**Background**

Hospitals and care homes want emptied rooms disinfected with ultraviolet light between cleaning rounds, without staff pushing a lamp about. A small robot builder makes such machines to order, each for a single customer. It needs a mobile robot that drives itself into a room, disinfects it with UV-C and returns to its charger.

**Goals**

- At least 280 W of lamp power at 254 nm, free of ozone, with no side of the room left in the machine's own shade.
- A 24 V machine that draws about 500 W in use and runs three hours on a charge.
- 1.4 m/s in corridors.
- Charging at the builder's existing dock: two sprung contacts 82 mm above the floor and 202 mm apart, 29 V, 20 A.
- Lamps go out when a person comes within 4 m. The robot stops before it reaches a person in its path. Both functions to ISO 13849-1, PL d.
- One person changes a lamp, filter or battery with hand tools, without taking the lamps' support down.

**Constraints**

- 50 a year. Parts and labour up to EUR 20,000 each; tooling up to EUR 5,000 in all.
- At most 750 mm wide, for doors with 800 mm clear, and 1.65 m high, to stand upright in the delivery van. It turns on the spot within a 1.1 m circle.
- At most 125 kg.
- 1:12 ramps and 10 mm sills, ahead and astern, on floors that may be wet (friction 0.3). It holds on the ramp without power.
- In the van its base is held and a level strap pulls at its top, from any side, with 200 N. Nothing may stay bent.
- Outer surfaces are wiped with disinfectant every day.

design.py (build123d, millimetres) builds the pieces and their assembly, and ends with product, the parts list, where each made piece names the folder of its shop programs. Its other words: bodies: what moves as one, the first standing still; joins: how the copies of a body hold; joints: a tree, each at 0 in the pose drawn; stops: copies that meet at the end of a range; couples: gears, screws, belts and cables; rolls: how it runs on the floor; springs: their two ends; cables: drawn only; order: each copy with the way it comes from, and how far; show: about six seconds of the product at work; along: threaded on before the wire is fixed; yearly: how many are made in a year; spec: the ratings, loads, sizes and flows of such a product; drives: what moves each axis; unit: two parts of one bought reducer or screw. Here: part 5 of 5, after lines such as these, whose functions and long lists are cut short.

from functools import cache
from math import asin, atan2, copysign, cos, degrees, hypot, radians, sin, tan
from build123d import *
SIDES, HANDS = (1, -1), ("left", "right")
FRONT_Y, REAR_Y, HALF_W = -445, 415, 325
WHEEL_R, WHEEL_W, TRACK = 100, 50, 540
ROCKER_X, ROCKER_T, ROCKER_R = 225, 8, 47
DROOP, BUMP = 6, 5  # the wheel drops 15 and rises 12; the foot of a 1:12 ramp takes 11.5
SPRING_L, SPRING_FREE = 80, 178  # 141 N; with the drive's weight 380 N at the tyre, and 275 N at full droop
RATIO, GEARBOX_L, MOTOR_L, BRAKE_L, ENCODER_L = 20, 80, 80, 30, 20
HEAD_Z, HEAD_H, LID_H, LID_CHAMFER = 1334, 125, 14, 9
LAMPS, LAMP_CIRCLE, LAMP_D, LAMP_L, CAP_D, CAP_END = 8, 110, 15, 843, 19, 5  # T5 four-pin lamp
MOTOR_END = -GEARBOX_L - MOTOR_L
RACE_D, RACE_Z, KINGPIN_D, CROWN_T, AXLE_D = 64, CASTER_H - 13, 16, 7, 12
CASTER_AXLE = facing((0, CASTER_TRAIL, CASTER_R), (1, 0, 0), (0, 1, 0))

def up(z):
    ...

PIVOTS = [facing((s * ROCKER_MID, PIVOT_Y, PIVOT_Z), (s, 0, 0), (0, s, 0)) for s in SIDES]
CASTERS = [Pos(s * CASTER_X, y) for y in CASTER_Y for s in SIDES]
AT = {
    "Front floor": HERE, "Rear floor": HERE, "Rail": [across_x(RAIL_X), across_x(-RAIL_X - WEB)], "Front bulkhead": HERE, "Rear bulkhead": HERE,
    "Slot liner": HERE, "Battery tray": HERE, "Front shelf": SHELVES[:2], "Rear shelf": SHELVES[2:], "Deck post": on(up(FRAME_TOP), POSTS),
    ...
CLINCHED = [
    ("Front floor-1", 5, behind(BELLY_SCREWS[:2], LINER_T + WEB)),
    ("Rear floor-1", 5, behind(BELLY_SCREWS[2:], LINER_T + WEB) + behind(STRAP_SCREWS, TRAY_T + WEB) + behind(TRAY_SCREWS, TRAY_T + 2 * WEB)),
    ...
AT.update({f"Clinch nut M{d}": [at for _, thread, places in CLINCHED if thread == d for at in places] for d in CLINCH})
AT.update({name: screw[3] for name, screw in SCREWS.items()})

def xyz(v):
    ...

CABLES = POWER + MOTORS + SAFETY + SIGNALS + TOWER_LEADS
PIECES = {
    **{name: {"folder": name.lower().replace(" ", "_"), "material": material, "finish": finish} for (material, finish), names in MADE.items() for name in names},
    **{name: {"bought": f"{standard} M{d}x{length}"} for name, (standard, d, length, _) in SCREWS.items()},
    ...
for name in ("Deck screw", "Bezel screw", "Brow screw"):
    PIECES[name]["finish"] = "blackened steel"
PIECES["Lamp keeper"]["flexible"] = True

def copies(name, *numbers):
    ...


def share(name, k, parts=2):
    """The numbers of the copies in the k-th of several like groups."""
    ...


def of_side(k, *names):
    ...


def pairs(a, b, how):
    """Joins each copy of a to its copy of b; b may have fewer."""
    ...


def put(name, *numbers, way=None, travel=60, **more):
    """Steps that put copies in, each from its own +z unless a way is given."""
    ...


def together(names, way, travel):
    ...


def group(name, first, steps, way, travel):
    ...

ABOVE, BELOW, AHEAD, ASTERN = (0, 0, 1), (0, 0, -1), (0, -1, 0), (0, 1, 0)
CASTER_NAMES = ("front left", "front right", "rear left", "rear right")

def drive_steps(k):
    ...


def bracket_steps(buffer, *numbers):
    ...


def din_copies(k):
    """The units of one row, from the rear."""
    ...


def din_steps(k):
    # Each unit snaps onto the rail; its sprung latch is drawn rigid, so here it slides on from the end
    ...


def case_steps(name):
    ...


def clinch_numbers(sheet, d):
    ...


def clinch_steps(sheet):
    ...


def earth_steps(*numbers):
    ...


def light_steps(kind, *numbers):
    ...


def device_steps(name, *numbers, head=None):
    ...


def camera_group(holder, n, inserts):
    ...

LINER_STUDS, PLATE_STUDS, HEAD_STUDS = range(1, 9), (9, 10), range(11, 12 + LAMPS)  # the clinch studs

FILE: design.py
MODULE = [
    *(step for n in (1, 2) for step in group(f"ballast bracket {n}", copies("Ballast bracket", n), clinch_steps(f"Ballast bracket-{n}"), BELOW, 60)),
    *put("Ballast bracket screw"), *put("Ballast"), *put("Ballast screw"),
    *group("hood", ["Hood-1"], [*put("Hood rib", way=BELOW, travel=130), *put("Earth stud"), *earth_steps(4)], ABOVE, 130), *put("Deck panel"), *put("Panel screw"),
    *group("column", ["Column flange-1"], [*put("Column", travel=80), *put("Column screw", *share("Column screw", 0))], ABOVE, 60),
    *put("Flange bolt", *range(1, 7)), *put("Plate leg"),
    *put("Lamp plate", travel=950), *put("Leg screw"), *put("Collar", way=ABOVE, travel=980), *put("Lamp holder"), *put("Collar screw"), *put("Cup screw"),
    *group("head floor", ["Head floor-1"], [
        *put("Clinch stud", *HEAD_STUDS, way=BELOW), *earth_steps(3), *put("Lamp guide"), *put("Hanger"), *put("Hanger screw"),
        *put("Column flange", 2, way=ABOVE), *put("Flange bolt", *range(7, 13)), *put("Lid post"), *put("Post screw", 1, 2, 3, 4)], ABOVE, 80),
    *put("Column screw", *share("Column screw", 1), travel=120),
    *group("drum", ["Head drum-1"], [*put("Drum ring", way=BELOW), *device_steps("Presence sensor")], ABOVE, 140), *put("Drum screw"),
    *(step for n in range(1, LAMPS + 1) for step in together([f"Lamp {part}-{n}" for part in ("glass", "blind cap", "pin cap")], ABOVE, 980)),
    *put("Lamp socket", travel=120), *put("Lamp keeper", travel=30), *put("Keeper nut", travel=120),
    *(step for n, s in enumerate(SIDES, 1) for step in (
        camera_group(f"Head camera holder-{n}", n + 2, (2 * n + 1, 2 * n + 2)), {"put": [f"@camera {n + 2}"], "path": [[0, s * 5, 0], [0, 0, 130]]},
        {"put": copies("Holder screw", 2 * n - 1, 2 * n), "path": [[0, 0, -30], [0, -s * 100, 0]]})),
    *put("Head lid", way=ABOVE), *put("Post screw", 5, 6, 7, 8),
]
ORDER = [
    # The frame is welded in a jig
    {"put": ["Front floor-1", "Rear floor-1"]}, *clinch_steps("Front floor-1"), *clinch_steps("Rear floor-1"),
    *(step for n in (1, 2) for step in group(f"rail {n}", copies("Rail", n), clinch_steps(f"Rail-{n}"), ABOVE, 60)),
    *(step for name in ("Front bulkhead", "Rear bulkhead") for step in group(name.lower(), copies(name), clinch_steps(f"{name}-1"), ABOVE, 260)),
    *group("slot liner", ["Slot liner-1"], [*put("Clinch stud", *LINER_STUDS, way=BELOW, travel=15), *put("Board standoff", way=BELOW, travel=15)], AHEAD, 230),
    *put("Battery tray", way=ASTERN, travel=380), *put("Front shelf", way=AHEAD, travel=260),
    *put("Rear shelf", way=ASTERN, travel=210), *put("Pivot lug", way=BELOW, travel=100), *put("Deck post"),
    *(step for n, s in enumerate(SIDES, 1) for step in (
        {"group": f"trough {n}", "steps": [{"put": copies("Cable trough", n)}, *clinch_steps(f"Cable trough-{n}")]},
        {"put": [f"@trough {n}"], "path": [[0, 0, 30], [s * 200, 0, 0]]})),
    # Running gear, from below
    *bracket_steps("Bump buffer", 3, 4), *put("Rocker spring", way=BELOW, travel=180), *drive_steps(0), *drive_steps(1),
    *put("Pivot pin", 1, way=(1, 0, 0), travel=160), *put("Pivot pin", 2, way=(-1, 0, 0), travel=160), *put("Pivot clip", way=BELOW),
    *bracket_steps("Droop buffer", 1, 2), *put("Belly plate", way=BELOW), *put("Belly screw"),
    *(step for n in range(1, 5) for step in together([f"Caster {part}-{n}" for part in ("plate", "fork", "wheel")], BELOW, 100)), *put("Caster bolt", travel=80),
    # Scanner and electrics. Every terminal's screw faces a side cover; a row is wired before its arch goes on. The board lies open under the upper nose
    *put("Level screw", travel=70), *put("Level nut", 1, 2, 3), *put("Level nut", 4, 5, 6), {"put": ["Scanner plate-1"], "path": [[0, 0, 20], [0, -200, 0]]},
    *put("Level nut", 7, 8, 9, travel=20), *put("Laser scanner", way=AHEAD, travel=160), *put("Scanner screw"),
    *put("Motor plug", travel=170), *put("Motor signal plug", travel=170), *din_steps(0), *din_steps(1),
    *put("Router", travel=150), *put("Sounder", travel=150), *put("Liner nut"), *put("Interface board"), *put("Board screw"),
    *case_steps("Computer"), *case_steps("Motor controller"), *put("Battery strap", travel=260), *put("Strap screw"),
    *group("top plate", ["Top plate-1"], [
        *clinch_steps("Top plate-1"), *put("Clinch stud", *PLATE_STUDS, way=BELOW), *earth_steps(1, 2), *put("Grommet"), *case_steps("Inverter"),
        *case_steps("Mains socket"), *case_steps("Signal socket"), *put("Filter cassette"), *put("Fan"), *put("Finger guard"), *put("Fan screw")], ABOVE, 130),
    *put("Top screw"),
    # The UV module is built, wired and tested aside; four screws and two plugs join it to the base
    *group("module", ["Tower plate-1"], MODULE, ABOVE, 130), *put("Deck screw"),
    *({"put": copies(name), "path": [[0, 0, 10], [s * 150, 0, 0]]} for name, s in zip(("Mains plug", "Signal plug"), SIDES)),
    *(step for n, s in enumerate(SIDES, 1) for step in put("Filter mat", n, way=(s, 0, 0), travel=130)),
    # The battery goes in, and comes out, with rear cover and service panel off
    *put("Battery", way=ASTERN, travel=380), *put("Battery stop", way=ASTERN, travel=90), *put("Tray screw", 1, 2, travel=20),
    {"put": ["Battery plug-1"], "path": [[20, 0, 0], [0, 100, 0]]},
    *group("service panel", ["Service panel-1"], [*put("Isolator", way=AHEAD), *put("Brake release", way=AHEAD), *put("Switch screw")], ASTERN, 90),
    *put("Tray screw", 3, 4, travel=20),
    # Covers, each with its lights and controls; each comes off while the module stays
    *group("upper nose", ["Upper nose-1"], [
        *put("Nose ledge", way=ASTERN), *put("Head light stud"), *put("Bar light stud"), *put("Side light stud", 1, 2, 3, 4),
        *light_steps("Bar", 1), *light_steps("Head", 1, 2), *light_steps("Side", 1, 2),
        camera_group("Front camera holder-1", 1, (1, 2)), *together(["@camera 1"], ASTERN, 60), *put("Bezel screw"),
        *group("controls", ["Control panel-1"], [
            *clinch_steps("Control panel-1"), *put("Nose plate"), *put("Antenna"), *device_steps("Button", 1, 2), *device_steps("Small button"),
            *device_steps("Key switch", head="Key"), *device_steps("Selector")], ASTERN, 320),
        *put("Brow screw")], AHEAD, 300), *put("Cover screw", 5, 6),
    *group("lower nose", ["Lower nose-1"], [
        *put("Block stud"), *(step for n in (1, 2) for step in group(f"contact {n}", copies("Contact block", n), [
            *put("Docking contact", n, way=AHEAD), *put("Contact screw", 2 * n - 1, 2 * n), *put("Contact lug", n), *put("Terminal screw", n)], ASTERN, 60)),
        *put("Block nut"), *device_steps("Docking eye")], AHEAD, 300), *put("Cover screw", 1, 2, 3, 4),
    *group("rear cover", ["Rear cover-1"], [
        *put("Hatch frame", way=AHEAD), *put("Tail light stud"), *put("Corner light stud"), *put("Side light stud", 5, 6, 7, 8), *put("Holder stud"),
        *put("Magnet", way=AHEAD), *light_steps("Tail", 1, 2), *light_steps("Side", 3, 4), *light_steps("Corner", 1, 2),
        camera_group("Rear camera holder-1", 2, ()), *together(["@camera 2"], AHEAD, 60), *put("Holder nut"),
        *device_steps("Button", 3), *device_steps("Charge lamp"), *device_steps("Service socket")], ASTERN, 240), *put("Cover screw", 7, 8, 9, 10),
    *put("Rear plate"),
    *(step for n, s in enumerate(SIDES, 1) for step in group(f"side cover {n}", copies("Side cover", n), [
        *put("Hood flank", n, way=(-s, 0, 0)), *device_steps("Stop button", n, head="Stop head")], (s, 0, 0), 130)),
    *put("Cover screw", *range(11, 19)),
]

RAILS = copies("Rail")
JOINS = [
    # MAG fillet welds in the frame and the rockers
    *([rail, other, "weld"] for rail in RAILS for other in ("Front floor-1", "Rear floor-1", "Front bulkhead-1", "Rear bulkhead-1", "Slot liner-1")),
    *pairs(copies("Front shelf"), RAILS, "weld"), *pairs(copies("Rear shelf"), RAILS, "weld"),
    *pairs(copies("Front shelf") + copies("Deck post", 1, 2) + copies("Pivot lug") + ["Front floor-1"], ["Front bulkhead-1"], "weld"),
    *pairs(copies("Rear shelf") + copies("Deck post", 3, 4) + ["Rear floor-1"], ["Rear bulkhead-1"], "weld"),
    ["Battery tray-1", "Rear floor-1", "weld"], *pairs(copies("Cable trough"), RAILS, "weld"),
    *pairs(copies("Pivot tube"), copies("Rocker plate"), "weld"), *pairs(copies("Spring pad"), copies("Rocker plate"), "weld"),
    # TIG in the covers; studs by capacitor discharge
    *pairs(copies("Hood rib") + copies("Earth stud"), ["Hood-1"], "weld"), ["Drum ring-1", "Head drum-1", "weld"],
    *pairs(copies("Hood flank"), copies("Side cover"), "weld"), ["Hatch frame-1", "Rear cover-1", "weld"], ["Nose ledge-1", "Upper nose-1", "weld"],
    *(["Upper nose-1", stud, "weld"] for stud in copies("Head light stud") + copies("Bar light stud") + copies("Side light stud", 1, 2, 3, 4)),
    *(["Rear cover-1", stud, "weld"]
      for stud in copies("Tail light stud") + copies("Corner light stud") + copies("Side light stud", 5, 6, 7, 8) + copies("Holder stud")),
    *(["Lower nose-1", stud, "weld"] for stud in copies("Block stud")),
    *pairs(copies("Pivot bush"), copies("Pivot tube"), "press"), *pairs(copies("Bearing inner ring"), copies("Wheel shaft"), "press"),
    *pairs(copies("Lamp pin cap"), copies("Lamp guide"), "press"),
    # Clinch parts are pressed in until the sheet flows into their grooves, which aren't drawn
    *([nut, sheet, "press"] for sheet, d, _ in CLINCHED for nut in copies(f"Clinch nut M{d}", *clinch_numbers(sheet, d))),
    *([stud, sheet, "press"] for sheet, numbers in (("Slot liner-1", LINER_STUDS), ("Top plate-1", PLATE_STUDS), ("Head floor-1", HEAD_STUDS))
      for stud in copies("Clinch stud", *numbers)), *pairs(copies("Board standoff"), ["Slot liner-1"], "press"),
    # Knurled inserts, melted in with a hot tip
    *pairs(copies("Insert"), ["Front camera holder-1", *copies("Head camera holder")], "press"),
    # Plugs that their own sprung contacts hold, and that pull off by hand
    *pairs(copies("Lamp socket"), copies("Lamp pin cap"), "press"), ["Battery plug-1", "Battery-1", "press"],
    ["Mains plug-1", "Mains socket-1", "press"], ["Signal plug-1", "Signal socket-1", "press"], *pairs(copies("Motor plug"), copies("Motor stator"), "press"),
    *pairs(copies("Motor signal plug", 1, 4), copies("Motor brake"), "press"), *pairs(copies("Motor signal plug", 2, 3, 5, 6), copies("Motor encoder"), "press"),
    *pairs(copies("Filter mat"), copies("Filter cassette"), "press"),
    *pairs(copies("Lamp guide"), ["Head floor-1"], "snap"), *pairs(copies("Grommet"), ["Top plate-1"], "snap"),
    *([unit, f"DIN rail-{k + 1}", "snap"] for k in range(2) for unit in din_copies(k)),
    *pairs(copies("Magnet"), ["Hatch frame-1"], "glue"), *(["Rear plate-1", magnet, "magnet"] for magnet in copies("Magnet")),
    # Thin acrylic adhesive tape, drawn without its thickness
    ["Nose plate-1", "Control panel-1", "glue"], ["Deck panel-1", "Hood-1", "glue"], *pairs(copies("Antenna"), ["Nose plate-1"], "glue"),
]

BODIES, JOINTS = {"frame": ["Front floor-1"]}, []
for k, (hand, s) in enumerate(zip(HANDS, SIDES)):
    BODIES[f"{hand} rocker"] = of_side(k, "Rocker plate", "Pivot tube", "Spring pad", "Pivot bush", "Bearing housing", "Housing screw", "Bearing outer ring",
                                       "Circlip", "Gearbox case", "Gearbox screw", "Motor stator", "Motor brake", "Motor encoder", "Motor plug", "Motor signal plug")
    BODIES[f"{hand} wheel"] = of_side(k, "Wheel shaft", "Bearing inner ring", "Spacer", "Wheel key", "Motor key", "Gearbox output", "Wheel core", "Tyre",
                                      "Wheel washer", "Lock washer", "Wheel screw")
    BODIES[f"{hand} rotor"] = of_side(k, "Motor rotor")
    JOINTS += [
        {"name": f"{hand} rocker", "type": "hinge", "on": "frame", "moves": f"{hand} rocker", "at": xyz(PIVOTS[k].position), "axis": [1, 0, 0],
         "range": [-DROOP, BUMP]},
        {"name": f"{hand} wheel", "type": "hinge", "on": f"{hand} rocker", "moves": f"{hand} wheel", "at": [s * TRACK / 2, 0, WHEEL_R], "axis": [1, 0, 0]},
        {"name": f"{hand} rotor", "type": "hinge", "on": f"{hand} rocker", "moves": f"{hand} rotor", "at": [s * (ROCKER_X + MOTOR_END + MOTOR_L / 2), 0, WHEEL_R],
         "axis": [1, 0, 0]}]
for n, (name, at) in enumerate(zip(CASTER_NAMES, CASTERS), 1):
    BODIES[f"{name} fork"], BODIES[f"{name} caster"] = copies("Caster fork", n), copies("Caster wheel", n)
    JOINTS += [{"name": f"{name} swivel", "type": "hinge", "on": "frame", "moves": f"{name} fork", "at": xyz((at * up(RACE_Z)).position), "axis": [0, 0, 1]},
               {"name": f"{name} caster", "type": "hinge", "on": f"{name} fork", "moves": f"{name} caster", "at": xyz((at * CASTER_AXLE).position),
                "axis": [1, 0, 0]}]

# 0.64 N m rated and 1.9 peak at the motor, 20:1 at 94%; 3000 rpm gives 1.57 m/s
# The brakes give 10 N m at a wheel, and a 1:12 ramp asks 5.1. A braking force F takes 0.57 F off a tyre's 380 N: on a wet floor (0.3) it still grips 97 N,
# and the robot stops from 1.57 m/s in 0.8 m; a 10 mm sill astern asks 0.47. It gathers speed at 0.5 m/s2, which leaves the front casters on the floor
RATED, PEAK, WHEEL_SPEED = 12, 36, 3000 * 6 / RATIO

product = {
    "name": "UV-C disinfection mobile robot",
    "yearly": 50,
    "pieces": PIECES,
    # Buttons, key, selector, isolator, brake release and fan rotors move inside their bought units, and are drawn at rest
    "bodies": BODIES,
    "joins": JOINS,
    "joints": JOINTS,
    "stops": [{"joint": f"{hand} rocker", "at": end, "between": [f"{piece}-{n}", f"{buffer}-{n}"]} for n, hand in enumerate(HANDS, 1)
              for end, piece, buffer in ((-DROOP, "Rocker plate", "Droop buffer"), (BUMP, "Spring pad", "Bump buffer"))],
    "springs": [{"copy": f"Rocker spring-{n}", "from": [f"{hand} rocker", xyz(at.position)], "to": ["frame", xyz((at * up(SPRING_L)).position)]}
                for n, (hand, at) in enumerate(zip(HANDS, AT["Rocker spring"]), 1)],
    "couples": [{"follows": f"{hand} rotor", "drive": f"{hand} wheel", "ratio": RATIO, "between": [f"Motor rotor-{n}", f"Gearbox output-{n}"], "unit": True}
                for n, hand in enumerate(HANDS, 1)],
    "drives": [{"joint": f"{hand} wheel", "by": [f"Motor stator-{n}", f"Motor rotor-{n}"], "rated": RATED, "peak": PEAK, "speed": WHEEL_SPEED, "brake": True}
               for n, hand in enumerate(HANDS, 1)],
    "rolls": {"along": list(AHEAD), "wheels": [*([f"{hand} wheel", f"Tyre-{n}"] for n, hand in enumerate(HANDS, 1)),
                                               *([f"{name} caster", f"Caster wheel-{n}"] for n, name in enumerate(CASTER_NAMES, 1))]},
    # Rails
    #   Battery, 25.6 V, 81 A at most: 120 A plug, the isolator's first pole and a 100 A breaker, 16 mm2, to the fuse block; the minus block is the common return
    #   Drives, 25.6 V, 20 A and 60 A for seconds, fused 60 A: two 100 A contactors in series to the motor controller, 10 mm2; 4 x 2.5 mm2 to each motor
    #   Lamps, 25.6 V 16 A, fused 25 A: two contactors in series to the inverter, 4 mm2; from it 230 V 1.6 A, isolated, through the mains plug to four
    #     twin ballasts; a four-core lead to each lamp
    #   Of each pair of contactors A closes first; the load's capacitors fill through the resistor across B, 1.2 A at most, and B closes a second later
    #   Earth: inverter and mains socket each have a stud on the top plate, which is screwed to the frame; hood and head each have a stud
    #     and a lead to the mains plug
    #   Charging, 29 V 20 A, fused 25 A: docking contact, the isolator's second pole and the charge diode, 4 mm2. The diode keeps the contacts dead, and needs
    #     no power: the dock wakes a flat pack. With the isolator locked off, neither battery nor dock reaches the fuse block
    #   Control, fused 10 A: power relay, then 24 V 5 A from the converter to safety controller, scanner, computer, router, the motor controller's logic and the
    #     interface board, which makes 5 V 1 A and 3.3 V 0.2 A. The power button sets the relay; the board resets it after shut-down, or when the pack is low
    # Drivers and inputs
    #   Each motor (30 A peak) and its encoder's first output: the motor controller, by the MOTORS leads
    #   Each encoder's second output: the safety controller's speed monitor; each brake (24 V 0.3 A, on when unpowered): a safe output; by the SAFETY leads
    #   Stop buttons and presence sensors (24 V, two channels each), scanner, key switch, reset button and the brake release's contact: the safety controller's
    #     own inputs, by the SAFETY leads; the presence sensors come through the signal plug, and touch no other circuit
    #   Contactor coils, the motor controller's STO and the inverter's enable: the safety controller's outputs; it reads the four mirror contacts before each start
    #   The scanner's field: six more safe outputs, 14 of the 16 in all, choose it by the two wheels' measured speeds. It reaches 2.1 m ahead of the nose up to
    #     1.45 m/s, 0.9 m up to 0.8 m/s and 0.4 m up to 0.3 m/s, and is widened in a bend; below 0.1 m/s the docking field leaves out the dock's outline
    #   Astern, and at the rear corners in a turn, where the scanner doesn't look, the monitor allows 0.3 m/s (6 J); more, or a speed over its field's, is a stop
    #   A stop drops contactors, STO, enable and both brakes
    #   A person in sight of any presence sensor, or a broken lead to one, drops the enable and both lamp contactors
    #   So does a door unit when its door opens, or when its safe signal fails for 0.5 s; router, computer and CAN bus only pass that signal on
    #   The brake release lifts both brakes by its Bowden cables, with or without power; its contact bars the drives meanwhile
    #   Fans, lights, sounder, docking eyes and the other buttons: the interface board, by the SIGNALS leads
    #   The board's plugs are keyed, and those that fit each other's sockets have the same pin-out
    #   Cameras (USB), service sockets, the battery's gauge (CAN) and, through the router, the scanner's data and the antennas: the computer
    #   A second CAN bus links computer, board and both controllers; the computer asks for the lamps over it
    #   Each CAN bus ends in 120 ohm at both ends: in the computer, and in the battery's gauge or the motor controller
    # The leads are tied down to troughs, rails and plates, and have slack for each cover to be laid beside the robot; ties and slack aren't drawn
    "cables": CABLES,
    "order": ORDER,
    "show": [{"move": {"roll": 600}, "seconds": 1.5}, {"light": True, "seconds": 1}, {"move": {"roll": 1200}, "seconds": 1.5, "steady": True},
             {"move": {"roll": 1160, **{f"{name} swivel": 180 for name in CASTER_NAMES}}, "seconds": 0.7}, {"move": {"roll": 700}, "seconds": 1.5}],
    "spec": {"grams": 119000, "size": [2 * HALF_W, REAR_Y - FRONT_Y, HEAD_Z + HEAD_H], "volts": 24, "watts": 500, "run_hours": 3},
}
